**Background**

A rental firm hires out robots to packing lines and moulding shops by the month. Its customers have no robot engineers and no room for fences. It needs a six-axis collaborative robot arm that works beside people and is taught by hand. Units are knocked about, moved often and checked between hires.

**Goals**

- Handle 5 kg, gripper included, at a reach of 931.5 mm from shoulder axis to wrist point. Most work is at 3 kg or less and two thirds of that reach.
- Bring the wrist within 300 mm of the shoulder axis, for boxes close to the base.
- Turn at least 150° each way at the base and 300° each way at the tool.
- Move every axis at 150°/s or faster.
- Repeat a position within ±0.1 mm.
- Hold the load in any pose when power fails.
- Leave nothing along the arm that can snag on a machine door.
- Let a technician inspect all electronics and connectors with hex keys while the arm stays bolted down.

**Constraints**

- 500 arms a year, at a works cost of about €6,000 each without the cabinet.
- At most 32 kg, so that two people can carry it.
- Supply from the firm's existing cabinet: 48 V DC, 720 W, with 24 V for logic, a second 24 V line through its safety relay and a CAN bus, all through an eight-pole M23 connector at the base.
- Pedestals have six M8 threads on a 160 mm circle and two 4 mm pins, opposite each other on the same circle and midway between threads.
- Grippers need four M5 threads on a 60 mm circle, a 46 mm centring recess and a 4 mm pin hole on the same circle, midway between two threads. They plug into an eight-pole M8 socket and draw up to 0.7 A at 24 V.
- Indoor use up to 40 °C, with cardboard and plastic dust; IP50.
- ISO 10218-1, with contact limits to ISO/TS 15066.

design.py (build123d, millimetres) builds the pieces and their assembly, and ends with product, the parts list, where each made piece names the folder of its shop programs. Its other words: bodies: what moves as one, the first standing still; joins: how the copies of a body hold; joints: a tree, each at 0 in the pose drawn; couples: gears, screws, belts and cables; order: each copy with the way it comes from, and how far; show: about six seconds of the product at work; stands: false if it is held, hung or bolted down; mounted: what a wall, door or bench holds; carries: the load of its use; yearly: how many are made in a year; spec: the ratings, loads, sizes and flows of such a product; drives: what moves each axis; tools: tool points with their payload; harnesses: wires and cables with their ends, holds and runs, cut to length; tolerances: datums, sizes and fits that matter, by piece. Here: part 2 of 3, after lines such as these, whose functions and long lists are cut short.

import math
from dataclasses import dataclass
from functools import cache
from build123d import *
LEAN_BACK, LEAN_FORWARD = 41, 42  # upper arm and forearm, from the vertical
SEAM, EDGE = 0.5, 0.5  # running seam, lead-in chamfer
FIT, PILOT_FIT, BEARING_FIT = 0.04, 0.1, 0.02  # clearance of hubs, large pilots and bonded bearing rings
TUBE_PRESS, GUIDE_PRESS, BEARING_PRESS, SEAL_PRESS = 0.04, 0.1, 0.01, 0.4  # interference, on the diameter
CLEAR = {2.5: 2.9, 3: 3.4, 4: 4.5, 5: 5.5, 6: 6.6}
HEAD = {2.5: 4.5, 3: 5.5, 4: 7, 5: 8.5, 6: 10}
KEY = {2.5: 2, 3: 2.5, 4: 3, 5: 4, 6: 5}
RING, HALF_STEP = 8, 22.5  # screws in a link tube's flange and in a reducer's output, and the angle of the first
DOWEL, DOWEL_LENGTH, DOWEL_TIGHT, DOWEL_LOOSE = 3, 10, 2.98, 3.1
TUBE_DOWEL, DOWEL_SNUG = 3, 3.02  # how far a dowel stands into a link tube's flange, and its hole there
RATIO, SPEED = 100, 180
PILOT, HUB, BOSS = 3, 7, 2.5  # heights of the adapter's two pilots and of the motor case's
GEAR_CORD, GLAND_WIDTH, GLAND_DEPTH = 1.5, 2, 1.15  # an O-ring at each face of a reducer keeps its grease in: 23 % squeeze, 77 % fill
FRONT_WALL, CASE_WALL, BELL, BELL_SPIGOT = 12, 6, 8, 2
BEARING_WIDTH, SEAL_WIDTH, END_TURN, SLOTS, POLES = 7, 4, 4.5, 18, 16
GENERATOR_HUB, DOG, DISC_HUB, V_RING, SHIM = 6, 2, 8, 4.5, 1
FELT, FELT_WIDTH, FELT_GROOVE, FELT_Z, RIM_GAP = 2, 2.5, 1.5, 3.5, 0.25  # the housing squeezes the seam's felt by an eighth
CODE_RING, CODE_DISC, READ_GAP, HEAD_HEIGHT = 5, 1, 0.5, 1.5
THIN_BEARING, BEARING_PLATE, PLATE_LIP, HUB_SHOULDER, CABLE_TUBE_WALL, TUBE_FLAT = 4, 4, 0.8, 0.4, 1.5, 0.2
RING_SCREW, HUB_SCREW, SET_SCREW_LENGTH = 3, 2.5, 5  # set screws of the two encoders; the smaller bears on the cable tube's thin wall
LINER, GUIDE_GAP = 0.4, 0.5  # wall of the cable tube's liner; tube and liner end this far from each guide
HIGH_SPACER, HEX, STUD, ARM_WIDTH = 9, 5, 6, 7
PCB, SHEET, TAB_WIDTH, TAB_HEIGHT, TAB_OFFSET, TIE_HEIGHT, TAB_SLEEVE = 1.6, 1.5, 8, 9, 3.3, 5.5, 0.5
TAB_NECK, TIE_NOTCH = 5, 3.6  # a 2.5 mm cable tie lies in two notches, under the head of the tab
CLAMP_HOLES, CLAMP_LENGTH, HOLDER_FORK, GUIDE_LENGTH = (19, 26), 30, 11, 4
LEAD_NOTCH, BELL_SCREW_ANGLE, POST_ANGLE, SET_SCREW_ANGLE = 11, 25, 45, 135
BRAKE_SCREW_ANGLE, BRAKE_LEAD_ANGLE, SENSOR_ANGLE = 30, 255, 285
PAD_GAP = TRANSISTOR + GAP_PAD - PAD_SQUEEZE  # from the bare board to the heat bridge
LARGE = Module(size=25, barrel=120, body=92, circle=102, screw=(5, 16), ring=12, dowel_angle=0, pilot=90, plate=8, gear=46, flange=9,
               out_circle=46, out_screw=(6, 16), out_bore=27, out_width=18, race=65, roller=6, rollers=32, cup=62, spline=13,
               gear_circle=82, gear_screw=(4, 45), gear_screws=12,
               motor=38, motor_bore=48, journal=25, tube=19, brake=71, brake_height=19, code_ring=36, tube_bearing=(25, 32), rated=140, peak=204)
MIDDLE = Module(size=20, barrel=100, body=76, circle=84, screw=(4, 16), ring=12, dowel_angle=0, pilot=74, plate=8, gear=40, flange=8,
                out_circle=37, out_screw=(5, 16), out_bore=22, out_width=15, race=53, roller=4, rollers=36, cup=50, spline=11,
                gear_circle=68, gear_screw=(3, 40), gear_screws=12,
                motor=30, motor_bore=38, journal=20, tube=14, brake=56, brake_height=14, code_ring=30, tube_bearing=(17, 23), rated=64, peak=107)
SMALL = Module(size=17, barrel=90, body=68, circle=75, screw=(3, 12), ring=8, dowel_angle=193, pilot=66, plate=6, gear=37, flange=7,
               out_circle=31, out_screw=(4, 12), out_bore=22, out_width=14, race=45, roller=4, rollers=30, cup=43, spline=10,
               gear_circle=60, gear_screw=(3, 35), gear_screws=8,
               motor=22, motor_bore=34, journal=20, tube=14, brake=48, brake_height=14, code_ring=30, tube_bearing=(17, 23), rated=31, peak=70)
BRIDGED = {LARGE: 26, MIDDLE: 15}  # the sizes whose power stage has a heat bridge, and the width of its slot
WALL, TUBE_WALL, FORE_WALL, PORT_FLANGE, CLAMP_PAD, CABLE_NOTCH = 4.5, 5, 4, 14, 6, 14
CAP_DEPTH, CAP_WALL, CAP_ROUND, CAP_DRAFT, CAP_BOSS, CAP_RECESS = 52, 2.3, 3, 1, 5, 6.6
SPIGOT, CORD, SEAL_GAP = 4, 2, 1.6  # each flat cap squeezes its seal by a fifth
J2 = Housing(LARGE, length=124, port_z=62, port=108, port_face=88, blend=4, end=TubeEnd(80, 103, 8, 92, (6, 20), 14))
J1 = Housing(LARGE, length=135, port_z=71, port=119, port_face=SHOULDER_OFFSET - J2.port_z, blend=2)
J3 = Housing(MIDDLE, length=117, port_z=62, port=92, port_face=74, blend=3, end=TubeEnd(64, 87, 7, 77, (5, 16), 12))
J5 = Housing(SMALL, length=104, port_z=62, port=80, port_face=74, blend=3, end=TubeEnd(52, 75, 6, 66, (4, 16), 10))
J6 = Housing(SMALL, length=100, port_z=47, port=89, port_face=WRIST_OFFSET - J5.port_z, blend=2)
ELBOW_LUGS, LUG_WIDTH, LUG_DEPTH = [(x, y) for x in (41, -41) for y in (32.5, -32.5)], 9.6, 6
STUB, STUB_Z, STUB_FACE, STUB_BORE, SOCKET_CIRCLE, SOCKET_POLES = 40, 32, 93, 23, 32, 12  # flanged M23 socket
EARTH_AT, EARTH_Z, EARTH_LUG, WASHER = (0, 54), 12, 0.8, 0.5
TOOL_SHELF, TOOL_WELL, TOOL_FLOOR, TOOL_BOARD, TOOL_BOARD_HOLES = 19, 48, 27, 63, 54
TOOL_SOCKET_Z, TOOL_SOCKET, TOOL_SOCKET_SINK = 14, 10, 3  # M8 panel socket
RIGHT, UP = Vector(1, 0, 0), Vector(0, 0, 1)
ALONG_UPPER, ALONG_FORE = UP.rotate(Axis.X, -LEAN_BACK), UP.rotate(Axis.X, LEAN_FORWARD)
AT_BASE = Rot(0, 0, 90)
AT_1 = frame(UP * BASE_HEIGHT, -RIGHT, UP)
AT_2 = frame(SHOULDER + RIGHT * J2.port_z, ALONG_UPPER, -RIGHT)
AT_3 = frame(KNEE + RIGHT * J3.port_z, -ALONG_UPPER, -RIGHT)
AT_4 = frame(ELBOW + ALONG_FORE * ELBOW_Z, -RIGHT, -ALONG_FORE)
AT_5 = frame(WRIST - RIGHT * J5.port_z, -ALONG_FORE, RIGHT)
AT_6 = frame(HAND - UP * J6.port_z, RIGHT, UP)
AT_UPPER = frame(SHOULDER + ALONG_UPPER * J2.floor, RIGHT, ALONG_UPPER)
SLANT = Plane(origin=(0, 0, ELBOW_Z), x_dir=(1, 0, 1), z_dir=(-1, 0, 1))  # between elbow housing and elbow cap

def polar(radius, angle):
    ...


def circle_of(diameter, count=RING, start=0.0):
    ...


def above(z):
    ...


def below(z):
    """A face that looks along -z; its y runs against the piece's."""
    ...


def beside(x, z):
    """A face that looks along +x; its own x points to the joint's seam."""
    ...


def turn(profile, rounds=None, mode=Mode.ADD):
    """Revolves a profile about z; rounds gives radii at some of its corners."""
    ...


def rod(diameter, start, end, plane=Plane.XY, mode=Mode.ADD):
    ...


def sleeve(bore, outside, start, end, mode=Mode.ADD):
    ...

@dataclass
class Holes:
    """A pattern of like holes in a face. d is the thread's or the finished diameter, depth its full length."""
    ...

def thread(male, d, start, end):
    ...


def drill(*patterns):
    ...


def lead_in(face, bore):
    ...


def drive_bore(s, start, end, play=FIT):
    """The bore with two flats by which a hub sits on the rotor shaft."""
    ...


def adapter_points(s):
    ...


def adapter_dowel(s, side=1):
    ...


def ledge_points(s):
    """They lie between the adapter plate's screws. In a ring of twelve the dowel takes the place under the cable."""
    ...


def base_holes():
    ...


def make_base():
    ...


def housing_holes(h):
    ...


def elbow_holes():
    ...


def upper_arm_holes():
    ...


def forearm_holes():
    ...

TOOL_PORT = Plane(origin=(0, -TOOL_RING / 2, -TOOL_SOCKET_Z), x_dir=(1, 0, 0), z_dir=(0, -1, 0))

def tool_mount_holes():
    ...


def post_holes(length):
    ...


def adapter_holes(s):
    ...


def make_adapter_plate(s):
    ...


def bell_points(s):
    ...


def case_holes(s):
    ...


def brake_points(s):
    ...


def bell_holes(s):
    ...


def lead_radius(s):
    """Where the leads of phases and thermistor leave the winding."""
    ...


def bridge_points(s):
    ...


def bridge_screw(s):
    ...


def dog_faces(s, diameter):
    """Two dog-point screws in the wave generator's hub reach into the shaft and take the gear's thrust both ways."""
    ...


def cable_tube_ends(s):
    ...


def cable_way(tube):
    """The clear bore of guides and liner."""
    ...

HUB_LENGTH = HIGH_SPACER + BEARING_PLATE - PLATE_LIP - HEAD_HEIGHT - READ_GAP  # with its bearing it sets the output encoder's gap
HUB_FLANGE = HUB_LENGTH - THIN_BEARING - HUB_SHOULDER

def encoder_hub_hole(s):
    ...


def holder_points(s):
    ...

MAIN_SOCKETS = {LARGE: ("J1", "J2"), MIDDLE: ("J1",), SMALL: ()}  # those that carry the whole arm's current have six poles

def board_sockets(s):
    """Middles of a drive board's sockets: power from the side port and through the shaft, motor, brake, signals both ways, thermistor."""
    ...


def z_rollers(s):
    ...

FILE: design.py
def raceway(s):
    r, z, half = s.race / 2, z_rollers(s), s.roller * 0.75
    turn([(r - half, z), (r, z - half), (r + half, z), (r, z + half)], mode=Mode.SUBTRACT)


def output_ring_holes(s):
    return Holes("output screws", below(s.plate), circle_of(s.out_circle, start=HALF_STEP), s.out_screw[0], s.out_width - 2, "tap", True)


def z_gear_screws(s):
    return s.z_case + 2 * s.gear_screw[0] - s.gear_screw[1]


def reducer_holes(s):
    m = s.gear_screw[0]
    return Holes("reducer screws", below(s.plate), circle_of(s.gear_circle, s.gear_screws, 180 / s.gear_screws), CLEAR[m], s.gear, through=True,
                 counterbore=(HEAD[m] + 0.5, z_gear_screws(s) - s.plate))


@cache
def make_output_ring(s):
    with BuildPart() as ring:
        turn([(s.out_bore / 2, s.plate + 1.2), (s.out_bore / 2 + EDGE, s.plate), (s.race / 2 - 0.6, s.plate, 0.3),
              (s.race / 2 - 0.6, s.plate + s.out_width), (s.out_bore / 2, s.plate + s.out_width)])
        raceway(s)
        drill(output_ring_holes(s))
    return ring.part


@cache
def make_crossed_rollers(s):
    with BuildPart() as rollers:
        sleeve(s.race - 0.6, s.race + 0.6, z_rollers(s) - 0.5, z_rollers(s) + 0.5)
        with Locations(*[Rot(0, 0, 360 * (k + 0.5) / s.rollers) * Pos(s.race / 2, 0, z_rollers(s)) * Rot(0, 45 * (-1) ** k, 0) for k in range(s.rollers)]):
            Cylinder(s.roller / 2, s.roller - 0.2)
    return rollers.part


@cache
def make_outer_ring(s):
    front, bore, back = s.plate + 1, s.race / 2 + 0.6, s.plate + s.out_width
    with BuildPart() as ring:
        turn([(bore + 2.4, front), (s.body / 2, front, EDGE), (s.body / 2, s.z_case - s.spline), (bore + 1.4, s.z_case - s.spline),
              (bore + 1.4, back), (bore, back), (bore, front + 3), (bore + 2.4, front + 3)])
        raceway(s)
        drill(reducer_holes(s))
    return ring.part


@cache
def make_circular_spline(s):
    with BuildPart() as ring:
        turn([(s.cup / 2 + 0.6, s.z_case - s.spline), (s.body / 2, s.z_case - s.spline, 0.3), (s.body / 2, s.z_case, 0.3),
              (s.spline_pilot / 2, s.z_case, 0.3), (s.spline_pilot / 2, s.z_case - BOSS - 0.5), (s.cup / 2 + 0.6, s.z_case - BOSS - 0.5)])
        drill(reducer_holes(s))
    return ring.part


@cache
def make_flexspline(s):  # its 200 teeth, in the 202 of the circular spline, are drawn as a plain band
    r, z, teeth = s.cup / 2, s.plate + s.out_width, s.z_case - s.spline
    with BuildPart() as cup:
        turn([(s.out_bore / 2, z), (r - 7, z), (r - 7, z + 1), (r, z + 1, 1), (r, teeth), (r + 0.5, teeth), (r + 0.5, s.z_cup), (r - 0.5, s.z_cup),
              (r - 0.5, z + 1.5, 0.7), (r - 7, z + 1.5), (r - 7, z + 3), (s.out_bore / 2, z + 3)])
    return cup.part


def generator_holes(s):
    return [Holes("dog screw", face, [(0, 0)], 3, 4.2, "tap", True) for face in dog_faces(s, s.drive + 8)]


@cache
def make_wave_generator(s):  # the oval cam in its thin bearing is drawn round
    r, front = s.cup / 2 - 0.6, s.z_case - s.spline
    with BuildPart() as generator:
        rod(s.drive + 8, s.z_generator, s.z_cup)
        rod(2 * r, front, s.z_cup)
        for z in (front, s.z_cup - 1.5):
            sleeve(2 * r - 9, 2 * r - 2, z, z + 1.5, Mode.SUBTRACT)
        drive_bore(s, s.z_generator, s.z_cup, play=0)
        drill(*generator_holes(s))
    return generator.part


@cache
def make_lip_seal(shaft, outside, width):
    lip, rim = (shaft - SEAL_PRESS) / 2, (outside + SEAL_PRESS) / 2
    with BuildPart() as seal:
        turn([(lip + 0.6, 0), (rim, 0), (rim, width), (rim - 1, width), (rim - 1, 1), (lip + 1.4, 1), (lip + 1, width - 0.4), (lip, width - 0.4), (lip, width - 1)])
    return seal.part


def make_output_seal(s):
    return make_lip_seal(s.race - 1.2, s.race + 6, 3)


@cache
def make_v_ring(s):
    """It is stretched into its seat on the cable tube, and its lip runs on the wave generator: no grease gets into the hollow shaft."""
    bore, r = (s.tube_seat - SEAL_PRESS) / 2, s.tube / 2
    with BuildPart() as ring:
        turn([(bore, 0), (r + 2, 0), (r + 2, 2.2), (r + 0.8, 2.6), (r + 3, V_RING - 0.3), (r + 3, V_RING + SEAL_PRESS / 2), (bore, 3)])
    return ring.part


def slot_outline(s, gap):
    inner, outer = s.motor_bore / 2 + 1.2 + gap, s.stator / 2 - 3.5 - gap
    with BuildSketch() as slots:
        with PolarLocations(0, SLOTS):
            Polygon((inner, -0.09 * inner + gap), (outer, -0.11 * outer + gap), (outer, 0.11 * outer - gap), (inner, 0.09 * inner - gap), align=None)
    return slots.sketch


@cache
def make_stator(s):
    start, end, outside = s.z_motor + END_TURN, s.z_motor + s.motor - END_TURN, s.stator / 2
    with BuildPart() as stack:
        turn([(s.motor_bore / 2, start), (outside, start, EDGE), (outside, end), (s.motor_bore / 2, end)])
        extrude(above(start) * slot_outline(s, 0), end - start, mode=Mode.SUBTRACT)
    return stack.part


@cache
def make_winding(s):
    inner, outer, top = s.motor_bore / 2 + 1, s.stator / 2 - 2, s.z_motor + s.motor
    with BuildPart() as winding:
        turn([(inner, s.z_motor, 1.5), (outer, s.z_motor, 1.5), (outer, s.z_motor + END_TURN), (inner, s.z_motor + END_TURN)])
        extrude(above(s.z_motor + END_TURN) * slot_outline(s, 0.2), s.motor - 2 * END_TURN)
        turn([(inner, top - END_TURN), (outer, top - END_TURN), (outer, top, EDGE), (inner, top, 1.5)])
    return winding.part


@cache
def make_magnet_rotor(s):
    outside = s.motor_bore / 2 - 0.5
    with BuildPart() as rotor:
        with BuildSketch(above(s.z_motor + END_TURN)):
            Circle(outside)
            with PolarLocations(outside, POLES):
                Rectangle(4, 1.2, mode=Mode.SUBTRACT)
            Circle(s.journal / 2 + 1.5 + FIT / 2, mode=Mode.SUBTRACT)
        extrude(amount=s.motor - 2 * END_TURN)
        lead_in(below(s.z_motor + END_TURN), s.journal + 3)
    return rotor.part


@cache
def make_bearing_ring(bore, outer):  # 6804 and 6805; the row of balls is drawn as a bead in the outer ring
    seat, land, middle = bore / 2 + 6 * outer, bore / 2 + 1.9 + 0.1 * outer, BEARING_WIDTH / 2
    half = 1.2 - 0.02 * outer
    with BuildPart() as ring:
        turn([(seat, 0, 0.3), (land, 0), (land, middle - half), (land - 0.6, middle - half, 0.2), (land - 0.6, middle + half, 0.2), (land, middle + half),
              (land, BEARING_WIDTH), (seat, BEARING_WIDTH, 0.3)])
    return ring.part


@cache
def make_thin_bearing_ring(s, outer):  # the row of balls is drawn as a bead in the outer ring
    bore, outside = s.tube_bearing
    seat, land, middle, half = (outside if outer else bore) / 2, (bore + outside) / 4 + 0.1 * outer, THIN_BEARING / 2, 0.8 - 0.02 * outer
    with BuildPart() as ring:
        turn([(seat, 0, 0.2), (land, 0), (land, middle - half), (land - 0.5, middle - half, 0.2), (land - 0.5, middle + half, 0.2), (land, middle + half),
              (land, THIN_BEARING), (seat, THIN_BEARING, 0.2)])
    return ring.part


@cache
def make_bearing_shim(bearing):  # chosen from steps of 0.025 for up to 0.03 of end play: each bearing takes the gear's thrust one way
    with BuildPart() as shim:
        sleeve(bearing - 5, bearing - 0.2, 0, SHIM)
    return shim.part


@cache
def make_brake(s):
    """Magnet pot with its coil, armature and end plate, on three sleeves, which take the screws' pull. It is drawn released."""
    z, end, bore = s.z_brake, s.z_brake_end, s.journal + 6
    with BuildPart() as brake:
        sleeve(bore, s.brake, z, end - 6)
        with BuildSketch(above(z)):
            with Locations(*brake_points(s)):
                Circle(2.3)
        extrude(amount=s.brake_height)
        sleeve(bore, s.brake, end - 5.8, end - 4)
        sleeve(bore, s.brake, end - 1.8, end)
        drill(Holes("brake screws", above(end), brake_points(s), CLEAR[2.5], s.brake_height, through=True))
    return brake.part


def brake_spline(s, play=0):
    with BuildSketch() as spline:
        Circle(s.journal / 2 + 1.2 + play)
        with PolarLocations(s.journal / 2 + 1.2, 12):
            Rectangle(2 + 2 * play, 3 + 2 * play)
    return spline.sketch


@cache
def make_brake_hub(s):
    with BuildPart() as hub:
        extrude(above(s.z_brake_end) * brake_spline(s), -DISC_HUB)
        drive_bore(s, s.z_brake_end - DISC_HUB, s.z_brake_end)
    return hub.part


@cache
def make_brake_disc(s):
    """It slides on the hub's spline, so that the springs pinch it between armature and end plate."""
    with BuildPart() as disc:
        with BuildSketch(above(s.z_brake_end - 3.8)):
            Circle(s.brake / 2 - 6)
            add(brake_spline(s, FIT), mode=Mode.SUBTRACT)
        extrude(amount=1.8)
    return disc.part


def set_screw_hole(bore, outside, z=CODE_RING / 2, m=RING_SCREW):
    return Holes("set screw", beside(outside / 2, z), [(0, 0)], m, (outside - bore) / 2 + 0.2, "tap", True)


@cache
def make_code_disc(s):
    with BuildPart() as disc:
        sleeve(s.tube + 6, s.code_ring, 0, CODE_DISC)
    return disc.part


@cache
def make_encoder_ring(bore, outside):
    with BuildPart() as ring:
        turn([((bore + FIT) / 2, 0, 0.3), (outside / 2, 0), (outside / 2, CODE_RING), ((bore + FIT) / 2, CODE_RING, 0.3)])
        drill(set_screw_hole(bore, outside))
    return ring.part


@cache
def make_read_head():
    with BuildPart() as head:
        Box(5, 6, HEAD_HEIGHT, align=(Align.CENTER, Align.CENTER, Align.MIN))
    return head.part


@cache
def make_spacer(length):
    with BuildPart() as spacer:
        with BuildSketch():
            RegularPolygon(HEX / 2, 6, major_radius=False)
        extrude(amount=length)
        rod(3, -6, 0)
        rod(3, length - 7, length, mode=Mode.SUBTRACT)
    return spacer.part


# ---------------------------------------------------------------- standard parts
@cache
def make_base_socket():  # M23 hybrid, four power and four signal poles, 28 mm square flange; solder cups behind
    with BuildPart() as socket:
        turn([(0, -16), (10, -16), (10, 0), (19, 0), (19, 2, EDGE), (11.5, 2), (11.5, 12, EDGE), (9.5, 12), (9.5, 1), (0, 1)])
        Box(28, 28, 40, mode=Mode.INTERSECT)
        with BuildSketch(above(1)):
            for k, at in enumerate(circle_of(SOCKET_POLES, 8)):
                with Locations(at):
                    Circle(1 if k < 4 else 0.5)
        extrude(amount=8)
        drill(Holes("socket screws", above(2), circle_of(SOCKET_CIRCLE, 4, 45), CLEAR[3], 2, through=True))
    return socket.part


@cache
def make_tool_socket():  # M8, eight poles, with leads
    with BuildPart() as socket:
        turn([(0, -8), (4, -8, EDGE), (4, 0), (TOOL_SOCKET / 2, 0), (TOOL_SOCKET / 2, 4, EDGE), (0, 4)])
        drill(Holes("contacts", above(4), [(0, 0), *circle_of(3.6, 7)], 0.7, 5, through=True))
    return socket.part


def hex_socket(key, top, depth):
    with BuildSketch(above(top)) as socket:
        RegularPolygon(key / 2, 6, major_radius=False)
    extrude(socket.sketch, -depth, mode=Mode.SUBTRACT)


@cache
def make_screw(m, length):  # ISO 4762
    with BuildPart() as screw:
        turn([(0, -length), (m / 2, -length, 0.12 * m), (m / 2, 0), (HEAD[m] / 2, 0), (HEAD[m] / 2, m, 0.1 * m), (0, m)])
        hex_socket(KEY[m], m, 0.55 * m)
    return screw.part


@cache
def make_button_screw(length):  # ISO 7380, M3
    with BuildPart() as screw:
        turn([(0, -length), (1.5, -length, 0.36), (1.5, 0), (2.85, 0), (2.85, 1.65), (0, 1.65)], {(2.85, 1.65): 1.4})
        hex_socket(2, 1.65, 1)
    return screw.part


@cache
def make_countersunk_screw(length):  # ISO 10642, M3
    with BuildPart() as screw:
        turn([(0, -length), (1.5, -length, 0.3), (1.5, -1.86), (3.36, 0), (0, 0)])
        hex_socket(2, 0, 1.3)
    return screw.part


@cache
def make_set_screw(m):  # ISO 4026
    with BuildPart() as screw:
        turn([(0, -SET_SCREW_LENGTH), (m / 2, -SET_SCREW_LENGTH, 0.12 * m), (m / 2, 0), (0, 0)])
        hex_socket(m / 2, 0, 1.5)
    return screw.part


@cache
def make_dog_screw():  # ISO 4028, M3 x 5
    with BuildPart() as screw:
        turn([(0, -5), (DOG / 2, -5), (DOG / 2, -4), (1.5, -4, 0.3), (1.5, 0), (0, 0)])
        hex_socket(1.5, 0, 1.5)
    return screw.part


@cache
def make_stud():  # DIN 976, M3
    with BuildPart() as stud:
        turn([(0, -2 * STUD), (1.5, -2 * STUD, 0.36), (1.5, 0), (0, 0)])
    return stud.part


@cache
def make_dowel():  # ISO 2338
    with BuildPart() as pin:
        turn([(0, 0), (DOWEL / 2, 0, 0.3), (DOWEL / 2, DOWEL_LENGTH, 0.3), (0, DOWEL_LENGTH)])
    return pin.part


@cache
def make_spring_washer():  # DIN 137, M4
    with BuildPart() as washer:
        sleeve(4.3, 9, 0, WASHER)
    return washer.part


@cache
def make_o_ring(bore, cord):
    with BuildPart() as ring:
        Torus((bore + cord) / 2, cord / 2)
    return ring.part


@cache
def make_seam_felt(s):
    with BuildPart() as felt:
        sleeve(s.groove, s.groove + 2 * FELT, -FELT_WIDTH / 2, FELT_WIDTH / 2)
    return felt.part


@cache
def make_tab_sleeve():
    """It is stretched over the head of a tie tab, draws itself into the notches, and keeps wires and tie off the steel's edges."""
    neck, head = TIE_HEIGHT - TIE_NOTCH / 2, TIE_HEIGHT + TIE_NOTCH / 2
    with BuildPart() as liner:
        for wall, mode in ((TAB_SLEEVE, Mode.ADD), (-GUIDE_PRESS / 2, Mode.SUBTRACT)):
            levels = 2 * SHEET, neck + wall, head - wall, TAB_HEIGHT + TAB_SLEEVE
            for width, start, end in zip((TAB_WIDTH, TAB_NECK, TAB_WIDTH), levels, levels[1:]):
                with BuildSketch(above(start)) as band:
                    with Locations((TAB_OFFSET + SHEET / 2, 0)):
                        Rectangle(SHEET + 2 * wall, width + 2 * wall)
                    if mode == Mode.ADD:
                        fillet(band.vertices(), wall)
                extrude(amount=end - start, mode=mode)
    return liner.part


# ---------------------------------------------------------------- parts list
RED, BLACK = "#e8161b paint", "black paint"
HOUSINGS = {"J1 housing": J1, "J2 housing": J2, "J3 housing": J3, "J5 housing": J5, "J6 housing": J6}
# The large brake holds 1.8 times the stretched arm with its load; a stronger one would only shock gear and screws.
RATINGS = {LARGE: ("2.2 N m 14 A", "2.4 N m 8 W"), MIDDLE: ("0.9 N m 6 A", "1.2 N m 6 W"), SMALL: ("0.45 N m 3 A", "0.6 N m 5 W")}
GRAMS = {"Output ring": (322, 182, 106), "Crossed rollers": (41, 14, 11), "Outer ring": (707, 440, 350), "Output seal": (2, 2, 1),
         "Circular spline": (315, 185, 140), "Flexspline": (62, 37, 26), "Wave generator": (185, 95, 60),
         "Stator": (430, 215, 105), "Winding": (295, 145, 80), "Magnet rotor": (238, 100, 40),
         "Brake": (390, 175, 115), "Brake hub": (12, 10, 10), "Brake disc": (30, 15, 8)}


def made(name, material, finish, *holes, **more):
    threads = [t for pattern in holes for t in pattern.threads()]
    return {name: {"folder": name.lower().replace(" ", "_"), "material": material, "finish": finish, **({"threads": threads} if threads else {}), **more}}


def bought(name, what, finish, material, grams, **more):
    return {name: {"bought": what, "finish": finish, "material": material, "grams": grams, **more}}


def every(holes):
    return sum(holes.values(), [])


def module_pieces(s):
    n, (motor, brake) = s.size, RATINGS[s]
    # The gear maker houses its catalogue gear set (85, 70 or 60 across), whose ratings hold, in rings to these sizes.
    # Its flanged stock units have no bore for the cable tube, and leave no room in these barrels for the screws round them
    reducer = f"strain wave reducer size {n}, {RATIO}:1, hollow cup gear set with crossed roller output bearing, housed to order {s.body} x {s.gear}"
    motor = f"frameless servo motor {s.stator} x {s.motor}, 48 V 3000 rpm {motor}, with thermistor"
    brake = f"spring-applied brake {s.brake} x {s.brake_height}, 24 V {brake}"
    liner = cable_tube_ends(s)[1] - cable_tube_ends(s)[0]
    thin = "thin-section ball bearing {} x {} x {}, shielded".format(*s.tube_bearing, THIN_BEARING)
    units = [("Output ring", reducer, "steel", {"threads": output_ring_holes(s).threads()}), ("Crossed rollers", reducer, "chrome", {}),
             ("Outer ring", reducer, "steel", {}), ("Output seal", reducer, "black rubber", {}), ("Circular spline", reducer, "blackened steel", {}),
             ("Flexspline", reducer, "steel", {}), ("Wave generator", reducer, "chrome", {"threads": [t for h in generator_holes(s) for t in h.threads()]}),
             ("Stator", motor, "blackened steel", {}), ("Winding", motor, "copper", {}), ("Magnet rotor", motor, "nickel", {}),
             ("Brake", brake, "zinc steel", {}), ("Brake hub", brake, "steel", {}), ("Brake disc", brake, "blackened steel", {})]
    plate = ("alloy steel 42CrMo4", "blackened steel") if s == LARGE else ("aluminium 7075-T6", "aluminium")  # M6 heads would sink into aluminium
    pieces = {**made(f"Adapter plate {n}", *plate, *adapter_holes(s)),
              **made(f"Motor case {n}", "aluminium 6061-T6", "aluminium", *every(case_holes(s))),
              **made(f"End bell {n}", "aluminium 6061-T6", "aluminium", *bell_holes(s)),
              **made(f"Rotor shaft {n}", "steel C45", "blackened steel"),
              **made(f"Cable tube {n}", "aluminium 6061-T6", "aluminium"),
              **made(f"Cable holder {n}", "steel DC01", "zinc steel"),
              **made(f"Bearing plate {n}", "aluminium 5052-H32", "aluminium"),
              **made(f"Encoder hub {s.tube}", "aluminium 6061-T6", "aluminium", encoder_hub_hole(s)),
              **made(f"Drive board {n}", "FR4", "green plastic"),
              **made(f"Cap {s.barrel}", "PC-ABS", "black plastic"),
              **made(f"Cable guide {s.tube}", "acetal (POM)", "white plastic"),
              f"Cap seal {s.barrel}": {"bought": f"ORING {s.barrel - 5}x{CORD}"},
              **bought(f"Seam seal {s.barrel}", f"oiled felt strip {FELT} x {FELT_WIDTH}, {math.pi * (s.groove + FELT):.0f} long, scarfed", "grey felt", "felt", 0.7),
              **bought(f"V-ring {s.tube}", f"V-ring lip seal, type A, for a {s.tube_seat} mm shaft", "black rubber", "rubber NBR", 0.5),
              f"Case seal {n}": {"bought": f"ORING {s.case_seal}x{GEAR_CORD}"}, f"Hub seal {s.hub_seal}": {"bought": f"ORING {s.hub_seal}x{GEAR_CORD}"},
              **bought(f"Tube liner {n}", f"PTFE sleeving, {cable_way(s.tube)} mm bore, {LINER} wall, {liner:.0f} long", "white plastic", "PTFE",
                       round(math.pi * cable_way(s.tube) * LINER * liner * 0.0022, 1)),
              f"Bearing inner {s.journal}": {"bought": f"BEARING 680{s.journal // 5}"},
              f"Bearing outer {s.journal}": {"bought": f"BEARING 680{s.journal // 5}"},
              **bought(f"Shaft seal {s.journal}", f"radial lip seal {s.journal} x {s.seal} x {SEAL_WIDTH}", "black rubber", "rubber NBR", 2),
              **bought(f"Bearing shim {s.bearing}", f"shim ring {s.bearing - 5} x {s.bearing} x {SHIM}", "steel", "steel", 2),
              **bought(f"Tube bearing inner {s.tube}", thin, "chrome", "steel", 2), **bought(f"Tube bearing outer {s.tube}", thin, "chrome", "steel", 3),
              **bought(f"Code disc {s.code_ring}", f"magnetic nonius code disc on a steel back, {s.tube + 6} x {s.code_ring} x {CODE_DISC}", "blackened steel", "steel", 3),
              **bought(f"Encoder ring {s.drive}x{s.code_ring}", f"magnetic nonius encoder ring on a steel hub, {s.drive} x {s.code_ring}", "blackened steel", "steel",
                       round((s.code_ring ** 2 - s.drive ** 2) * 0.028), threads=set_screw_hole(s.drive, s.code_ring).threads())}
    if s in BRIDGED:
        pieces |= made(f"Heat bridge {n}", "aluminium 6061-T6", "aluminium") | made(f"Gap pad {n}", "silicone", "grey rubber")
    for name, what, finish, more in units:
        material = {"Output seal": "rubber NBR", "Winding": "copper"}.get(name, "steel")
        pieces |= bought(f"{name} {n}", what, finish, material, GRAMS[name][list(RATINGS).index(s)], **more)
    return pieces


PIECES = {**made("Base", "aluminium A356", BLACK, *every(base_holes())),
          **made("Elbow housing", "aluminium A356", RED, *every(elbow_holes())),
          **made("Upper arm", "aluminium A356", RED, *every(upper_arm_holes())),
          **made("Forearm", "aluminium A356", RED, *every(forearm_holes())),
          **made("Tool mount", "aluminium 6061-T6", BLACK, *every(tool_mount_holes())),
          **made("Elbow cap", "PC-ABS", "black plastic"),
          **made("Elbow gasket", "foam", "black rubber"),
          **made("Cable clamp", "steel DC01", "zinc steel"),
          **made("Tool board", "FR4", "green plastic"),
          **module_pieces(LARGE), **module_pieces(MIDDLE), **module_pieces(SMALL),
          **bought("Read head", "off-axis magnetic encoder chip, absolute, SPI, 3.3 V", "black plastic", "epoxy", 0.1),
          **bought("Base socket", "M23 flanged panel socket, 8 poles, 48 V 30 A", "black paint", "zinc", 55),
          **bought("Tool socket", "M8 panel socket, 8 poles, 24 V 1.5 A, with leads", "nickel", "brass", 4, threads=[thread(True, 8, (0, 0, 0), (0, 0, -8))]),
          **bought("Dog screw", "dog-point set screw M3 x 5 to ISO 4028", "blackened steel", "steel", 0.2, threads=[thread(True, 3, (0, 0, 0), (0, 0, -4))]),
          **bought("Tab sleeve", "silicone sleeving, 4 mm bore, 0.5 wall", "white rubber", "silicone", 0.1),
          "Dowel": {"bought": f"ISO2338 {DOWEL}x{DOWEL_LENGTH}"}, "Spring washer": {"bought": "DIN137 M4"},
          "Set screw": {"bought": f"ISO4026 M{RING_SCREW}x{SET_SCREW_LENGTH}"}, "Hub set screw": {"bought": f"ISO4026 M{HUB_SCREW}x{SET_SCREW_LENGTH}"},
          "Cap screw": {"bought": "ISO7380 M3x8", "finish": "stainless steel"}, "Elbow cap screw": {"bought": "ISO7380 M3x10", "finish": "stainless steel"},
          "Post stud": {"bought": f"ROD M3x{2 * STUD}", "finish": "zinc steel"},  # class 8.8
          "Rim screw": {"bought": "ISO10642 M3x8", "finish": "stainless steel"}}
for name, h in HOUSINGS.items():
    PIECES |= made(name, "aluminium A356", RED, *every(housing_holes(h)))
    PIECES |= made(f"Cap post {h.post}", "aluminium 6061-T6", "aluminium", *post_holes(h.post))
for length in (LARGE.spacer, SMALL.spacer, HIGH_SPACER):
    PIECES |= bought(f"Spacer {length}", f"hexagon spacer M3 x {length}, male and female", "nickel", "brass", length * 0.17,
                     threads=[thread(True, 3, (0, 0, 0), (0, 0, -6)), thread(False, 3, (0, 0, length), (0, 0, length - 7))])

# The cable tube's press fit alone turns the output encoder, so both of its faces are held closer than other turned ones
TOLERANCES = {}
for s in (LARGE, MIDDLE, SMALL):
    for name, interference, band in (("Adapter plate", 0, "H7"), ("Cable tube", TUBE_PRESS, "h6")):
        TOLERANCES[f"{name} {s.size}"] = {"features": [{"at": [(s.tube_seat + interference) / 2, 0, s.plate], "size": band}]}

# ---------------------------------------------------------------- copies, in the order of assembly
# Socket screws are of class 12.9. Those that bear on a casting or go into one are tightened only to 1.2 (M3), 2.4 (M4), 4.5 (M5) and 7 N m (M6):
#   this leaves 150 MPa under the heads and a third of the strip load in the threads. At a friction of 0.15 the rings of adapter plate and ledge hold
#   413 and 379 N m (size 25), 227 and 208 (size 20) and 90 (size 17). Output screws take 15, 9 and 4.5 N m and hold 345, 200 and 105;
#   reducer screws take 4 (M4) and 1.8 N m (M3) and hold 369, 184 and 108.
# The worst that a ring meets is a power cut while 5 kg is lowered at full reach: brake and gear friction then put 290 N m through J2 and 150 through J3.
# Cap posts are tightened to 0.8 N m on their steel studs, and cap screws to 0.3 N m, so that a post stays when its screw is undone.
# All threads but those of the earth screw and the cap screws have thread locker, which the joins leave out
LINKS = ["base", "shoulder", "upper arm", "elbow", "forearm", "wrist", "tool"]
PLACES, BODIES, JOINS, ORDER = {}, {link: [] for link in LINKS}, [], []


def copy_of(piece, at, body):
    PLACES.setdefault(piece, []).append(at)
    BODIES.setdefault(body, []).append(f"{piece}-{len(PLACES[piece])}")
    return BODIES[body][-1]


def point(at, x=0.0, y=0.0, z=0.0):
    return [round(v, 4) for v in (at * Pos(x, y, z)).position]


def way(at, x=0.0, y=0.0, z=0.0):
    return [round(v, 7) for v in (at * Pos(x, y, z)).position - at.position]


def put(steps, copies, direction, travel):
    steps.append({"put": copies, "from": direction, "travel": travel})
    return copies


def fit(steps, piece, places, body, travel=30, side=1):
    """Fits copies of a piece, each along its own z."""
    return put(steps, [copy_of(piece, at, body) for at in places], way(places[0], z=side), travel)


def screws(steps, size, at, face, points, body, travel=None):
    name = "M{:g}x{}".format(*size)
    PIECES[f"Screw {name}"] = {"bought": f"ISO4762 {name}", "finish": "zinc steel"}
    return fit(steps, f"Screw {name}", [at * Location(face) * Pos(*p) for p in points], body, travel or size[1] + 8)


def join(first, second, how):
    JOINS.append([first, second, how])

def build_module(k, s, at, case, out):
    """Builds drive module k on the bench. Its motor case belongs to the link case, its adapter plate to the link out."""
    n, rotor, rear, front = s.size, f"rotor {k}", way(at, z=1), way(at, z=-1)
    steps, on_shaft, on_board, on_plate, on_hub = [], [], [], [], []

    def part(piece, body):
        return copy_of(f"{piece} {n}", at, body)

    def bearing(z):
        return [copy_of(f"Bearing inner {s.journal}", at * Pos(0, 0, z), rotor), copy_of(f"Bearing outer {s.journal}", at * Pos(0, 0, z), case)]

    def set_screw(piece, place, seat, z, body):
        fit(steps, piece, [place * Location(beside(seat / 2 + SET_SCREW_LENGTH, z))], body, 6)

    motor_case, = fit(steps, f"Motor case {n}", [at], case)
    stator, winding = put(steps, [part("Stator", case), part("Winding", case)], rear, 70)
    shaft, = fit(on_shaft, f"Rotor shaft {n}", [at], rotor)
    magnets, = fit(on_shaft, f"Magnet rotor {n}", [at], rotor, 90)
    front_bearing = put(on_shaft, bearing(s.z_case + FRONT_WALL - BEARING_WIDTH), front, 40)  # both are pressed on by their inner rings
    rear_bearing = put(on_shaft, bearing(s.z_bell - BELL_SPIGOT), rear, 50)
    steps.append({"group": f"rotor {k}", "steps": on_shaft})
    put(steps, [f"@rotor {k}"], rear, 100)  # it slides in on a mandrel, which keeps the magnets off the stator
    fit(steps, f"Bearing shim {s.bearing}", [at * Pos(0, 0, s.z_bell - BELL_SPIGOT + BEARING_WIDTH)], case, 45)
    bell, = fit(steps, f"End bell {n}", [at], case, 50)
    screws(steps, (3, 16), at, above(s.z_brake), bell_points(s), case)
    seal, = fit(steps, f"Shaft seal {s.journal}", [at * Location(below(s.z_case + SEAL_WIDTH - 1))], case)

    generator, = put(steps, [part("Wave generator", rotor)], front, 30)  # pressed on with the shaft's tail on an anvil
    for face in dog_faces(s, s.drive + 8):
        fit(steps, "Dog screw", [at * Location(face)], rotor, 8)
    fit(steps, f"Case seal {n}", [at * Pos(0, 0, s.z_case + GLAND_DEPTH / 2)], case, side=-1)
    flexspline, *_ = put(steps, [part("Flexspline", out), part("Output ring", out), part("Circular spline", case), part("Outer ring", case),
                                part("Crossed rollers", case), copy_of(f"Output seal {n}", at * Pos(0, 0, s.plate + 1), case)], front, 40)
    screws(steps, s.gear_screw, at, below(z_gear_screws(s)), reducer_holes(s).points, case, 65)  # crosswise, while the rotor turns slowly
    brake, brake_hub, _ = put(steps, [part("Brake", case), part("Brake hub", rotor), part("Brake disc", rotor)], rear, 40)
    screws(steps, (2.5, s.brake_height + 6), at, above(s.z_brake_end), brake_points(s), case)
    ring_at = at * Pos(0, 0, s.z_ring) * Rot(0, 0, 180)
    fit(steps, f"Encoder ring {s.drive}x{s.code_ring}", [ring_at], rotor)
    if s in BRIDGED:
        bridge, = fit(steps, f"Heat bridge {n}", [at], case)
        screws(steps, bridge_screw(s), at, above(s.z_brake + bridge_screw(s)[1] - STUD), bridge_points(s), case)
        join(*fit(steps, f"Gap pad {n}", [at * Pos(0, 0, s.z_board - PAD_GAP)], case), bridge, "glue")  # its underside is self-adhesive

    corners_at = [at * Rot(0, 0, SET_SCREW_ANGLE + 90 * j) * Pos(s.spacer_circle / 2, 0) for j in range(4)]
    spacers = fit(steps, f"Spacer {s.spacer}", [c * Pos(0, 0, s.z_brake) * Rot(0, 0, 30) for c in corners_at], case)
    board, = fit(on_board, f"Drive board {n}", [at * Pos(0, 0, s.z_board)], case)
    for face in (below(s.z_board), above(s.z_board + PCB)):
        join(*fit(on_board, "Read head", [at * Rot(0, 0, -90) * Location(face) * Pos(s.code_ring / 2 - 2, 0)], case), board, "solder")
    steps.append({"group": f"board {k}", "steps": on_board})
    put(steps, [f"@board {k}"], rear, 30)
    screws(steps, (3, 6), at, above(s.z_board + PCB), [polar(s.spacer_circle / 2, SET_SCREW_ANGLE)], case)
    fit(steps, f"Spacer {HIGH_SPACER}", [c * Pos(0, 0, s.z_board + PCB) * Rot(0, 0, 30) for c in corners_at[1:]], case)
    set_screw("Set screw", ring_at, s.flats, CODE_RING / 2, rotor)  # with the ring held against a feeler gauge on its read head

    turned = at * Rot(0, 0, SET_SCREW_ANGLE)
    plate, = fit(on_plate, f"Adapter plate {n}", [at], out)
    tube, = fit(on_plate, f"Cable tube {n}", [turned], out)
    guide, = fit(on_plate, f"Cable guide {s.tube}", [at * Pos(0, 0, -PILOT)], out, side=-1)
    fit(on_plate, f"Tube liner {n}", [at], out, 160)
    fit(on_plate, f"Hub seal {s.hub_seal}", [at * Pos(0, 0, s.plate + HUB / 2)], out, 150)
    v_ring, = fit(on_plate, f"V-ring {s.tube}", [at * Pos(0, 0, s.z_v_ring)], out, 130)
    fit(on_plate, f"Seam seal {s.barrel}", [at * Pos(0, 0, FELT_Z)], out, 12, side=-1)  # it keeps dust out of the running seam
    steps.append({"group": f"output {k}", "steps": on_plate})
    put(steps, [f"@output {k}"], front, 170)
    screws(steps, s.out_screw, at, below(s.out_screw[0] + 0.5 - PILOT), output_ring_holes(s).points, out, 30)
    clamp = fit_clamp(steps, at * Location(below(-PILOT)), out)

    hub_at, bearing_at = turned * Pos(0, 0, s.z_disc), at * Pos(0, 0, s.z_disc + HUB_LENGTH - THIN_BEARING)
    hub, = fit(on_hub, f"Encoder hub {s.tube}", [hub_at], out)
    code_disc, = fit(on_hub, f"Code disc {s.code_ring}", [hub_at], out, side=-1)
    rear_guide, = fit(on_hub, f"Cable guide {s.tube}", [hub_at * Location(below(HUB_LENGTH))], out, side=-1)
    tube_bearing = put(on_hub, [copy_of(f"Tube bearing inner {s.tube}", bearing_at, out), copy_of(f"Tube bearing outer {s.tube}", bearing_at, case)], rear, 20)
    bearing_plate, = fit(on_hub, f"Bearing plate {n}", [at * Pos(0, 0, s.z_holder - BEARING_PLATE)], case)
    steps.append({"group": f"encoder {k}", "steps": on_hub})
    put(steps, [f"@encoder {k}"], rear, 30)
    holder_at = at * Pos(0, 0, s.z_holder) * Rot(0, 0, -90)
    holder, = fit(steps, f"Cable holder {n}", [holder_at], case)
    screws(steps, (3, 10), holder_at, above(SHEET), holder_points(s), case)
    screws(steps, (3, 10), at, above(s.z_holder), [polar(s.spacer_circle / 2, POST_ANGLE)], case)
    set_screw("Hub set screw", hub_at, s.tube - 2 * TUBE_FLAT, (CODE_DISC + HUB_FLANGE) / 2, out)  # to 0.05 N m, with thread lock: it only turns the hub
    holder = tie(steps, holder, holder_at, case)
    ORDER.append({"group": f"module {k}", "steps": steps})

    for pair in ((seal, motor_case), (front_bearing[0], shaft), (rear_bearing[0], shaft), (generator, shaft), (bell, motor_case),
                 (tube_bearing[0], hub), (tube, plate), (guide, plate), (rear_guide, hub)):
        join(*pair, "press")
    join(v_ring, tube, "press")  # it holds by its own stretch
    join(stator, motor_case, "press")  # shrunk in, with the case at 150 C
    # Retaining compound; on the shaft's flats it takes up the play
    for pair in ((magnets, shaft), (brake_hub, shaft), (code_disc, hub), (tube_bearing[1], bearing_plate)):
        join(*pair, "glue")
    return {"size": s, "at": at, "case": case, "out": out, "stator": stator, "winding": winding, "magnets": magnets, "generator": generator,
            "flexspline": flexspline, "brake": brake, "board": board, "spacers": spacers, "last": holder["tie"], "clamp": clamp, "holder": holder}


def tie(steps, tab, at, body):
    liner, = fit(steps, "Tab sleeve", [at], body, 10)
    join(liner, tab, "press")  # it holds by its own stretch
    return {"tie": liner, "at": point(at, z=TIE_HEIGHT), "along": way(at, z=1)}


def fit_clamp(steps, at, body):
    clamp, = fit(steps, "Cable clamp", [at], body)
    screws(steps, (3, 6), at, above(SHEET), [(x, 0) for x in CLAMP_HOLES], body)
    return tie(steps, clamp, at, body)


def mount_output(steps, k, neighbour):
    """Module k goes onto its neighbour; the adapter plate is screwed from behind, through the notches of the motor case."""
    s, at, out = (MODULES[k][key] for key in ("size", "at", "out"))
    join(*fit(steps, "Dowel", [at * Pos(*adapter_dowel(s), -DOWEL_LENGTH / 2)], out), neighbour, "press")
    put(steps, [f"@module {k}"], way(at, z=1), 40)
    screws(steps, s.screw, at, above(s.plate), adapter_points(s), out, 170)
    dowel, = fit(steps, "Dowel", [at * Pos(*polar(s.circle / 2, s.dowel_angle), s.z_ledge - DOWEL_LENGTH / 2)], MODULES[k]["case"])
    join(dowel, MODULES[k]["stator"].replace("Stator", "Motor case"), "press")


def fix_module(k):
    s, at, case = (MODULES[k][key] for key in ("size", "at", "case"))
    MODULES[k]["fixed"] = screws(ORDER, s.screw, at, above(s.z_posts), ledge_points(s), case, 140)[-1]


def fit_port(steps, name, at, body):
    """A port gets its dowel and its cable clamp before the tube goes in."""
    h = HOUSINGS[name]
    join(*fit(steps, "Dowel", [at * Location(beside(h.floor, h.port_z)) * Pos(*h.end.dowel, TUBE_DOWEL - DOWEL_LENGTH)], body), f"{name}-1", "press")
    return fit_clamp(steps, at * Location(beside(h.module.barrel / 2 + CLAMP_PAD, h.module.z_cable)), body)


def tube_screws(h, at, body):
    """Each screw comes in from the side, between the two flanges of the tube."""
    face = beside(h.floor + h.end.thick, h.port_z)
    for x, y in circle_of(h.end.circle, start=HALF_STEP):
        ORDER.append({"put": screws([], h.end.screw, at, face, [(x, y)], body), "path": [way(at * Location(face), z=40), way(at * Location(face), 4 * x, 4 * y)]})


def prepared_housing(name, at, body):
    """A housing that goes onto a tube's end."""
    steps, h = [], HOUSINGS[name]
    fit(steps, name, [at], body)
    hold = fit_port(steps, name, at, body)
    ORDER.append({"group": name, "steps": steps})
    put(ORDER, [f"@{name}"], way(at, x=-1), 40)
    tube_screws(h, at, body)
    return hold


def slide_in(k, steps):
    """Module k, with the next link on its output, slides into its housing from the seam."""
    mount_output(steps, k, steps[0]["put"][0])
    ORDER.append({"group": f"joint {k}", "steps": steps})
    put(ORDER, [f"@joint {k}"], way(MODULES[k]["at"], z=-1), 180)
    fix_module(k)


def start_with(piece, at, body):
    fit(steps := [], piece, [at], body)
    return steps


MODULES = {1: build_module(1, LARGE, AT_1, "shoulder", "base"), 2: build_module(2, LARGE, AT_2, "upper arm", "shoulder"),
           3: build_module(3, MIDDLE, AT_3, "upper arm", "elbow"), 4: build_module(4, SMALL, AT_4, "elbow", "forearm"),
           5: build_module(5, SMALL, AT_5, "forearm", "wrist"), 6: build_module(6, SMALL, AT_6, "wrist", "tool")}
AT_SOCKET, AT_EARTH = AT_BASE * Location(beside(STUB_FACE, STUB_Z)), AT_BASE * Pos(*EARTH_AT, EARTH_Z)
AT_TOOL_SOCKET, AT_SLANT = AT_6 * Location(TOOL_PORT.offset(-TOOL_SOCKET_SINK)), AT_4 * Location(SLANT)

fit(ORDER, "Base", [AT_BASE], "base")
fit(ORDER, "Base socket", [AT_SOCKET], "base")
screws(ORDER, (3, 8), AT_SOCKET, above(2), circle_of(SOCKET_CIRCLE, 4, 45), "base")
fit(ORDER, "Spring washer", [AT_EARTH * Location(below(-EARTH_LUG))], "base", 25)
screws(ORDER, (4, 8), AT_EARTH, below(-EARTH_LUG - WASHER), [(0, 0)], "base", 25)
mount_output(ORDER, 1, "Base-1")
fit(ORDER, "J1 housing", [AT_1], "shoulder", 180)
fix_module(1)
mount_output(ORDER, 2, "J1 housing-1")
fit(ORDER, "J2 housing", [AT_2], "upper arm", 180)
fix_module(2)
PORT_2 = fit_port(ORDER, "J2 housing", AT_2, "upper arm")
fit(ORDER, "Upper arm", [AT_UPPER], "upper arm")
tube_screws(J2, AT_2, "upper arm")
PORT_3 = prepared_housing("J3 housing", AT_3, "upper arm")
fit(ORDER, "Rim screw", [AT_3 * housing_holes(J3)["rim"][0].places[0]], "upper arm", 12)
slide_in(3, start_with("Elbow housing", AT_4, "elbow"))
fit(ORDER, "Rim screw", [AT_4 * elbow_holes()["rim"][0].places[0]], "elbow", 12)  # it only plugs a blind hole
slide_in(4, start_with("Forearm", AT_4, "forearm"))
PORT_5 = prepared_housing("J5 housing", AT_5, "forearm")
slide_in(5, start_with("J6 housing", AT_6, "wrist"))
TOOL_END = start_with("Tool mount", AT_6, "tool")
fit(TOOL_END, "Tool board", [AT_6 * Pos(0, 0, -TOOL_SHELF)], "tool")
screws(TOOL_END, (3, 6), AT_6, above(PCB - TOOL_SHELF), circle_of(TOOL_BOARD_HOLES, 2), "tool", 30)
fit(TOOL_END, "Tool socket", [AT_TOOL_SOCKET], "tool")
slide_in(6, TOOL_END)

for k, h in zip((1, 2, 3, 5, 6), HOUSINGS.values()):
    s, at, body = h.module, MODULES[k]["at"], MODULES[k]["case"]
    posts = [at * Rot(0, 0, POST_ANGLE + 90 * j) * Pos(s.circle / 2, 0, s.z_posts) * Rot(0, 0, 30) for j in range(4)]
    for j, post in enumerate(posts, 1):  # each stud is locked into its post on the bench
        steps = start_with(f"Cap post {h.post}", post, body)
        fit(steps, "Post stud", [post * Location(below(-STUD))], body, 12)
        ORDER.append({"group": f"post {k}.{j}", "steps": steps})
        put(ORDER, [f"@post {k}.{j}"], way(at, z=1), 110)
    fit(ORDER, f"Cap seal {s.barrel}", [at * Pos(0, 0, h.length + SEAL_GAP / 2)], body, 60)
    fit(ORDER, f"Cap {s.barrel}", [at * Pos(0, 0, h.length + SEAL_GAP)], body, 60)
    fit(ORDER, "Cap screw", [p * Pos(0, 0, h.post + CAP_WALL) for p in posts], body, 15)
fit(ORDER, "Elbow gasket", [AT_SLANT], "elbow", 60)
fit(ORDER, "Elbow cap", [AT_SLANT], "elbow", 60)
fit(ORDER, "Elbow cap screw", [AT_SLANT * Pos(*p, SEAL_GAP / 2 + CAP_WALL) for p in ELBOW_LUGS], "elbow", 45)

# ---------------------------------------------------------------- wiring
# Three rails come from the control cabinet through the base socket, and go on from board to board with the CAN pair and a functional earth:
#   +48V, 14 A (28 A for two seconds) feeds only the half bridges. The cabinet holds its 14 A electronic fuse, its contactors and, on the arm's side of these,
#     a brake chopper with a 4 ohm resistor, which takes what the motors give back above 51 V. The controller shares this current among the axes.
#     Behind J3 the wires are thinner: F1 on the J3 board, 10 A, guards them.
#   +24V, fused at 2 A, feeds controllers and encoders (3.3 V, 0.15 A from U3 on each board) and the tool (0.8 A behind F1 on the tool board).
#     It stays on through a stop, and a battery in the cabinet backs it, so that each joint keeps count of its turns.
#   RUN, 24 V, fused at 2 A, comes through the cabinet's safety relay and is the only supply of the brakes and of the gates (12 V, 15 mA from U4).
#     The stop button has the arm slowed and braked, then opens RUN and the contactors: torque is off and the brakes are shut, whatever the boards do.
#     To free a person, a hold-to-run button on the cabinet gives RUN alone, and the chosen joint opens its brake without drive power.
# Motors, rated / peak: 14 / 18 A (J1, J2), 6 / 9.5 A (J3), 3 / 6.2 A (J4 to J6), each from its own board's half bridges through socket J3
#   and its motor leads. A contact bears 10 A, so the large motors have two leads to a phase. The winding's thermistor goes to socket J7.
# Brakes: 24 V, 0.35 A at most, each from its own board's switch Q1 through socket J4 and its brake leads.
# Encoders: the heads for motor (U5) and output (U6) are soldered to the board and need no cable.
# All three rails return on GND, which shares their sum among its wires by section. Up to J3 that is 16.7 A: 5.1 A on each of three power poles and 1.3 A on the
#   signal plug's (5.5 and 1.4 A with all fuses at their limit). Behind J3 it is 11.7 A at most: 5.2 A on each of two poles, and 1.3 A.
MAIN_POWER, WRIST_POWER = ["+48V"] * 3 + ["GND"] * 3, ["+48V"] * 2 + ["GND"] * 2
SIGNALS, CAN = ["+24V", "GND", "RUN", "PE", "CANH", "CANL"], ("CANH", "CANL")  # power and signals have a plug each, small enough to pass the hollow shafts
TOOL_BUS = [net for net in SIGNALS if net != "RUN"]
BUS_AMPS = {1: 14, 2: 14, 3: 14, 4: 10, 5: 6.6, 6: 3.3}  # on the way to each drive
COLOURS = {"+48V": "red", "GND": "black", "+24V": "orange", "RUN": "violet", "PE": "green-yellow", "CANH": "white", "CANL": "blue"}
SIGNAL_AMPS = {"+24V": 1, "GND": 1, "RUN": 1.7, "PE": 0, "CANH": 0.05, "CANL": 0.05}
WRIST_RUN = 0.7  # the share of RUN that the three small brakes and their gates take
SECTION = {18: 0.85, 20: 0.53, 24: 0.21, 26: 0.13}  # mm2 of each gauge
CONTACT = {"amps": 6.5}  # of a six-pole Micro-Fit on AWG18, wire to board
TOOL_PINS = {"AI1": "white", "AI2": "brown", "DI1": "green", "DI2": "yellow", "TOOL_24V": "grey", "DO1": "pink", "DO2": "blue", "GND": "red"}  # M8, IEC 61076-2-104
PHASES, PHASE_COLOURS = {LARGE: "UUVVWW", MIDDLE: "UVW", SMALL: "UVW"}, {"U": "brown", "V": "black", "W": "grey"}
LEADS = {LARGE: (18, 7, 79, 47, 62), MIDDLE: (18, 6, 70, 42, 56), SMALL: (22, 3, 67, 42, 56)}  # gauge and amps of a motor lead; lengths for motor, brake, thermistor
ARCHES = {LARGE: (47, 50), MIDDLE: (46, 50), SMALL: (43, 47)}  # power and signal wires from the cable holder to their plugs
TAILS = {LARGE: (48, 41), MIDDLE: (48, 41), SMALL: (42, 39)}  # and from the board's edge
SHAFT_SLACK = 4
HARNESSES = []


def plug(k, ref, **more):
    return {"board": MODULES[k]["board"], "ref": ref, **more}


def leads(copy, at, pitch):
    return {"on": copy, "by": "lead", "at": point(at), "out": way(at, z=1), "row": way(at, x=1), "pitch": pitch}


def can_pair(first, first_pins, second, second_pins):
    """CANH and CANL, twisted together from plug to plug at a lay of 20 mm; the pair has no jacket, which would stiffen it against the joints' turn."""
    return {"kind": "2x0.08 twisted pair, torsion flex PTFE, unjacketed", "d": 1.5, "from": first, "to": second,
            "cores": [[net, str(first_pins.index(net) + 1), str(second_pins.index(net) + 1), COLOURS[net], SIGNAL_AMPS[net]] for net in CAN]}


def bus(name, after, k, first, second, holds, via, braid=None):
    """The length of the bus that feeds drive k. Each side is (fork, [power end, its way], [signal end, its way]); via leads from fork to fork.

    In a shaft the wires lie loose in the liner, so that each twists on its own; braid names the tie from which they are sleeved through a link tube.
    """
    ends, trunk = {}, [first[0], *via, second[0]]
    power, gauge, fine, run = (MAIN_POWER, 18, 24, SIGNAL_AMPS["RUN"]) if k <= 3 else (WRIST_POWER, 20, 26, WRIST_RUN)
    runs = [trunk]
    if braid:
        j = trunk.index(braid)
        runs = [trunk[:j + 1], {"via": trunk[j:j + 3], "cover": "braid"}, trunk[j + 2:]]
    for side, (fork, *tails) in zip("ab", (first, second)):
        for kind, (end, *route) in zip(("", "s"), tails):
            ends[side + kind] = end
            runs += [[fork, *route, side + kind]] * bool(route)
    back = (BUS_AMPS[k] + SIGNAL_AMPS["+24V"] + run) / (power.count("GND") * SECTION[gauge] + SECTION[fine])  # A to a mm2 of GND
    power_amps = {"+48V": round(BUS_AMPS[k] / power.count("+48V"), 2), "GND": round(back * SECTION[gauge], 2)}
    signal_amps = SIGNAL_AMPS | {"RUN": run, "GND": round(back * SECTION[fine], 2)}
    wires = [[net, f"a.{j}", f"b.{j}", f"AWG{gauge} flex PTFE {COLOURS[net]}", power_amps[net]] for j, net in enumerate(power, 1)]
    wires += [[net, f"as.{j}", f"bs.{j}", f"AWG{fine} flex PTFE {COLOURS[net]}", signal_amps[net]] for j, net in enumerate(SIGNALS, 1) if net not in CAN]
    HARNESSES.append({"name": name, "after": after, "ends": ends, "holds": holds, "runs": runs, "wires": wires, "cables": [can_pair("as", SIGNALS, "bs", SIGNALS)]})
    return HARNESSES[-1]


def shaft_holds(k):
    return {name: MODULES[k][name] for name in ("clamp", "holder")}


def shaft_run(s):
    """The straight length in the cable tube, which takes up the joint's turn."""
    return round(s.z_holder + PILOT + 2 * TIE_HEIGHT + SHAFT_SLACK)


def arch(k, ref):
    """From the cable tube over to a socket."""
    s, at = MODULES[k]["size"], MODULES[k]["at"]
    return point(at, *(v / 2 for v in board_sockets(s)[ref]), s.z_holder + 10)


def bus_plug(k, ref, **more):
    return plug(k, ref, **more, **(CONTACT if ref in MAIN_SOCKETS[MODULES[k]["size"]] else {}))


def shaft_side(k):
    return "holder", *([bus_plug(k, ref), length, arch(k, ref)] for ref, length in zip(("J2", "J6"), ARCHES[MODULES[k]["size"]]))


def port_side(k, **more):
    """The wires come up between motor case and housing, part at the board's edge, and bow over it."""
    s, at = MODULES[k]["size"], MODULES[k]["at"]
    return f"edge {k}", *([bus_plug(k, ref, **more), length, point(at, s.body / 2 - 2, board_sockets(s)[ref][1], s.z_holder + rise)]
                          for ref, length, rise in zip(("J1", "J5"), TAILS[s], (11, 6)))


def edge_fork(k):
    s, at = MODULES[k]["size"], MODULES[k]["at"]
    return {f"edge {k}": {"at": point(at, s.circle / 2, 0, s.z_board - 5), "along": way(at, z=1)}}


def down_the_case(k, z):
    return point(MODULES[k]["at"], MODULES[k]["size"].circle / 2, 0, z)


for k, m in MODULES.items():
    s, at = m["size"], m["at"]
    gauge, amps, length, brake_length, sensor_length = LEADS[s]
    edge = s.board_flat + 3
    HARNESSES += [
        {"name": f"Motor {k}", "after": m["winding"],  # the end bell's open notch goes on round these leads
         "ends": {"m": leads(m["winding"], at * Pos(0, lead_radius(s), s.z_motor + s.motor), 1.75), "p": plug(k, "J3", after=m["last"])},
         "runs": [["m", length, point(at, 0, edge, s.z_brake_end), point(at, 0, edge, s.z_board + 8), "p"]],
         "wires": [[net, f"m.{j}", f"p.{j}", f"AWG{gauge} PTFE {PHASE_COLOURS[net]}", amps] for j, net in enumerate(PHASES[s], 1)]},
        {"name": f"Brake {k}", "after": m["last"],
         "ends": {"m": leads(m["brake"], at * Rot(0, 0, BRAKE_LEAD_ANGLE + 90) * Pos(0, -s.brake / 2, s.z_brake + 4) * Rot(90, 0, 0), 2), "p": plug(k, "J4")},
         "runs": [["m", brake_length, point(at, board_sockets(s)["J4"][0], -edge, s.z_board), "p"]],
         "wires": [["RUN", "m.1", "p.1", "AWG26 PTFE violet", 0.35], ["BRAKE", "m.2", "p.2", "AWG26 PTFE blue", 0.35]]},
        {"name": f"Thermistor {k}", "after": m["last"],
         "ends": {"m": leads(m["winding"], at * Rot(0, 0, SENSOR_ANGLE - 90) * Pos(0, lead_radius(s), s.z_motor + s.motor), 1.5), "p": plug(k, "J7")},
         "runs": [["m", sensor_length, point(at, board_sockets(s)["J7"][0], -edge, s.z_board), "p"]],
         "wires": [["T_MOTOR", "m.1", "p.1", "AWG28 PTFE white", 0.01], ["GND", "m.2", "p.2", "AWG28 PTFE white", 0.01]]}]

# Each length is threaded as its joint goes on; the first is soldered to the base socket before this is screwed on.
SOCKET_PINS = ["+48V", "GND", "PE", "PE", "+24V", "RUN", *CAN]  # 4 is the earth of the base
SOCKET_CUPS = {str(j): point(AT_SOCKET, *p, -16) for j, p in enumerate(circle_of(SOCKET_POLES, 8), 1)}
SOCKET_END = {"on": "Base socket-1", "by": "solder", "at": point(AT_SOCKET, z=-16), "out": way(AT_SOCKET, z=-1), "pins": SOCKET_CUPS}
base_bus = bus("Base bus", "Base socket-1", 1, ("a", [SOCKET_END]), shaft_side(1), shaft_holds(1), [100, point(AT_BASE, 30, 0, STUB_Z), "clamp", shaft_run(LARGE)])
for later in (base_bus["ends"]["b"], base_bus["ends"]["bs"], *base_bus["holds"].values()):
    later["after"] = MODULES[1]["fixed"]
for wire in base_bus["wires"]:
    wire[1] = f"a.{SOCKET_PINS.index(wire[0]) + 1}"
base_bus["cables"] = [can_pair("a", SOCKET_PINS, "bs", SIGNALS)]
base_bus["ends"]["earth"] = {"on": "Base-1", "by": "ring M4", "at": point(AT_EARTH), "out": way(AT_EARTH, y=-1), "row": way(AT_EARTH, z=-1)}
base_bus["runs"].append(["a", 100, point(AT_BASE, 45, 6, STUB_Z - 4), "earth"])
base_bus["wires"].append(["PE", "a.4", "earth.1", "AWG16 flex PTFE green-yellow"])

bus("Shoulder bus", MODULES[2]["last"], 2, port_side(1, after=MODULES[2]["fixed"]), shaft_side(2), edge_fork(1) | shaft_holds(2),
    [88, down_the_case(1, J1.port_z + 25), "clamp", shaft_run(LARGE)])
# In each link tube lies a service loop, so that the far tie is closed with its housing held a hand's breadth off
bus("Upper arm bus", PORT_2["tie"], 3, port_side(2), port_side(3, after=MODULES[3]["fixed"]), edge_fork(2) | edge_fork(3) | {"low": PORT_2, "high": PORT_3},
    [72, down_the_case(2, LARGE.z_cable + 18), "low", 450, "high", 60, down_the_case(3, MIDDLE.z_cable + 18)], braid="low")
elbow_bus = bus("Elbow bus", MODULES[3]["last"], 4, shaft_side(3), ("clamp", *([plug(4, ref, after=MODULES[4]["fixed"]), 68] for ref in ("J1", "J5"))),
                shaft_holds(3), [shaft_run(MIDDLE)])
for wire in elbow_bus["wires"][:2]:
    wire[0] = "+48V_WRIST>+48V"
bus("Forearm bus", MODULES[4]["last"], 5, shaft_side(4), port_side(5, after=MODULES[5]["fixed"]), shaft_holds(4) | edge_fork(5) | {"port": PORT_5},
    [shaft_run(SMALL), "clamp", 345, "port", 48, down_the_case(5, SMALL.z_cable + 15)], braid="clamp")
bus("Wrist bus", MODULES[5]["last"], 6, shaft_side(5), port_side(6, after=MODULES[6]["fixed"]), shaft_holds(5) | edge_fork(6),
    [shaft_run(SMALL), "clamp", 67, down_the_case(6, SMALL.z_posts + 8)])
# The last length has no motor supply, and all its five wires are twisted together, CANH beside CANL.
# It ends in a loop over the tool board, so that it is plugged in before the tool mount goes on
TOOL_RUN = ["a", ARCHES[SMALL][1], arch(6, "J6"), "holder", shaft_run(SMALL), "clamp", 85,
            *(point(AT_6, x, y, 8 - TOOL_SHELF) for x, y in ((-12, -8), (-26, -3), (-22, 12), (-8, 6))), "b"]
HARNESSES.append({"name": "Tool bus", "after": MODULES[6]["last"], "ends": {"a": plug(6, "J6"), "b": {"board": "Tool board-1", "ref": "J1"}}, "holds": shaft_holds(6),
                  "runs": [{"via": TOOL_RUN, "cover": "twisted"}],
                  "wires": [[net, f"a.{SIGNALS.index(net) + 1}", f"b.{j}", f"AWG26 flex PTFE {COLOURS[net]}", SIGNAL_AMPS[net]] for j, net in enumerate(TOOL_BUS, 1)]})
HARNESSES.append({"name": "Tool socket", "after": "Tool socket-1", "runs": [["s", 18, "p"]],
                  "ends": {"s": leads("Tool socket-1", AT_TOOL_SOCKET * Location(below(-8)), 0.9), "p": {"board": "Tool board-1", "ref": "J2", "fitted_in_place": True}},
                  "wires": [[net, f"s.{j}", f"p.{j}", f"AWG28 PTFE {colour}", 0.8 if j > 4 else 0.01] for j, (net, colour) in enumerate(TOOL_PINS.items(), 1)]})

# ---------------------------------------------------------------- axes
# There are no hard stops: the controller keeps the ranges, and keeps the wrist off the shoulder when the elbow is folded.
AXES = {1: (UP, (-180, 180), 0), 2: (RIGHT, (-90, 90), -LEAN_BACK), 3: (-RIGHT, (-70, 240), 90 - LEAN_BACK - LEAN_FORWARD),
        4: (ALONG_FORE, (-180, 180), 0), 5: (RIGHT, (-180, 180), 180 - LEAN_FORWARD), 6: (-UP, (-360, 360), 0)}
JOINTS, COUPLES, DRIVES = [], [], []
for k, (axis, limits, drawn) in AXES.items():
    m = MODULES[k]
    hinge = {"type": "hinge", "at": point(m["at"]), "axis": list(axis)}
    JOINTS += [{"name": f"J{k}", "on": LINKS[k - 1], "moves": LINKS[k], "range": [limit - drawn for limit in limits], **hinge},
               {"name": f"rotor {k}", "on": m["case"], "moves": f"rotor {k}", **hinge}]
    COUPLES.append({"follows": f"rotor {k}", "drive": f"J{k}", "ratio": -RATIO if m["out"] == LINKS[k] else RATIO,
                    "between": [m["generator"], m["flexspline"]], "unit": True})
    DRIVES.append({"joint": f"J{k}", "by": [m["stator"], m["magnets"]], "rated": m["size"].rated, "peak": m["size"].peak, "speed": SPEED, "brake": True})


def copies(name, piece):
    return [at * piece for at in PLACES[name]]


if __name__ == "__main__":
    assembly = Compound(children=[
        *copies("Base", make_base()),  # Base
        *copies("Adapter plate 17", make_adapter_plate(SMALL)),  # Adapter plate 17
        *copies("Adapter plate 20", make_adapter_plate(MIDDLE)),  # Adapter plate 20
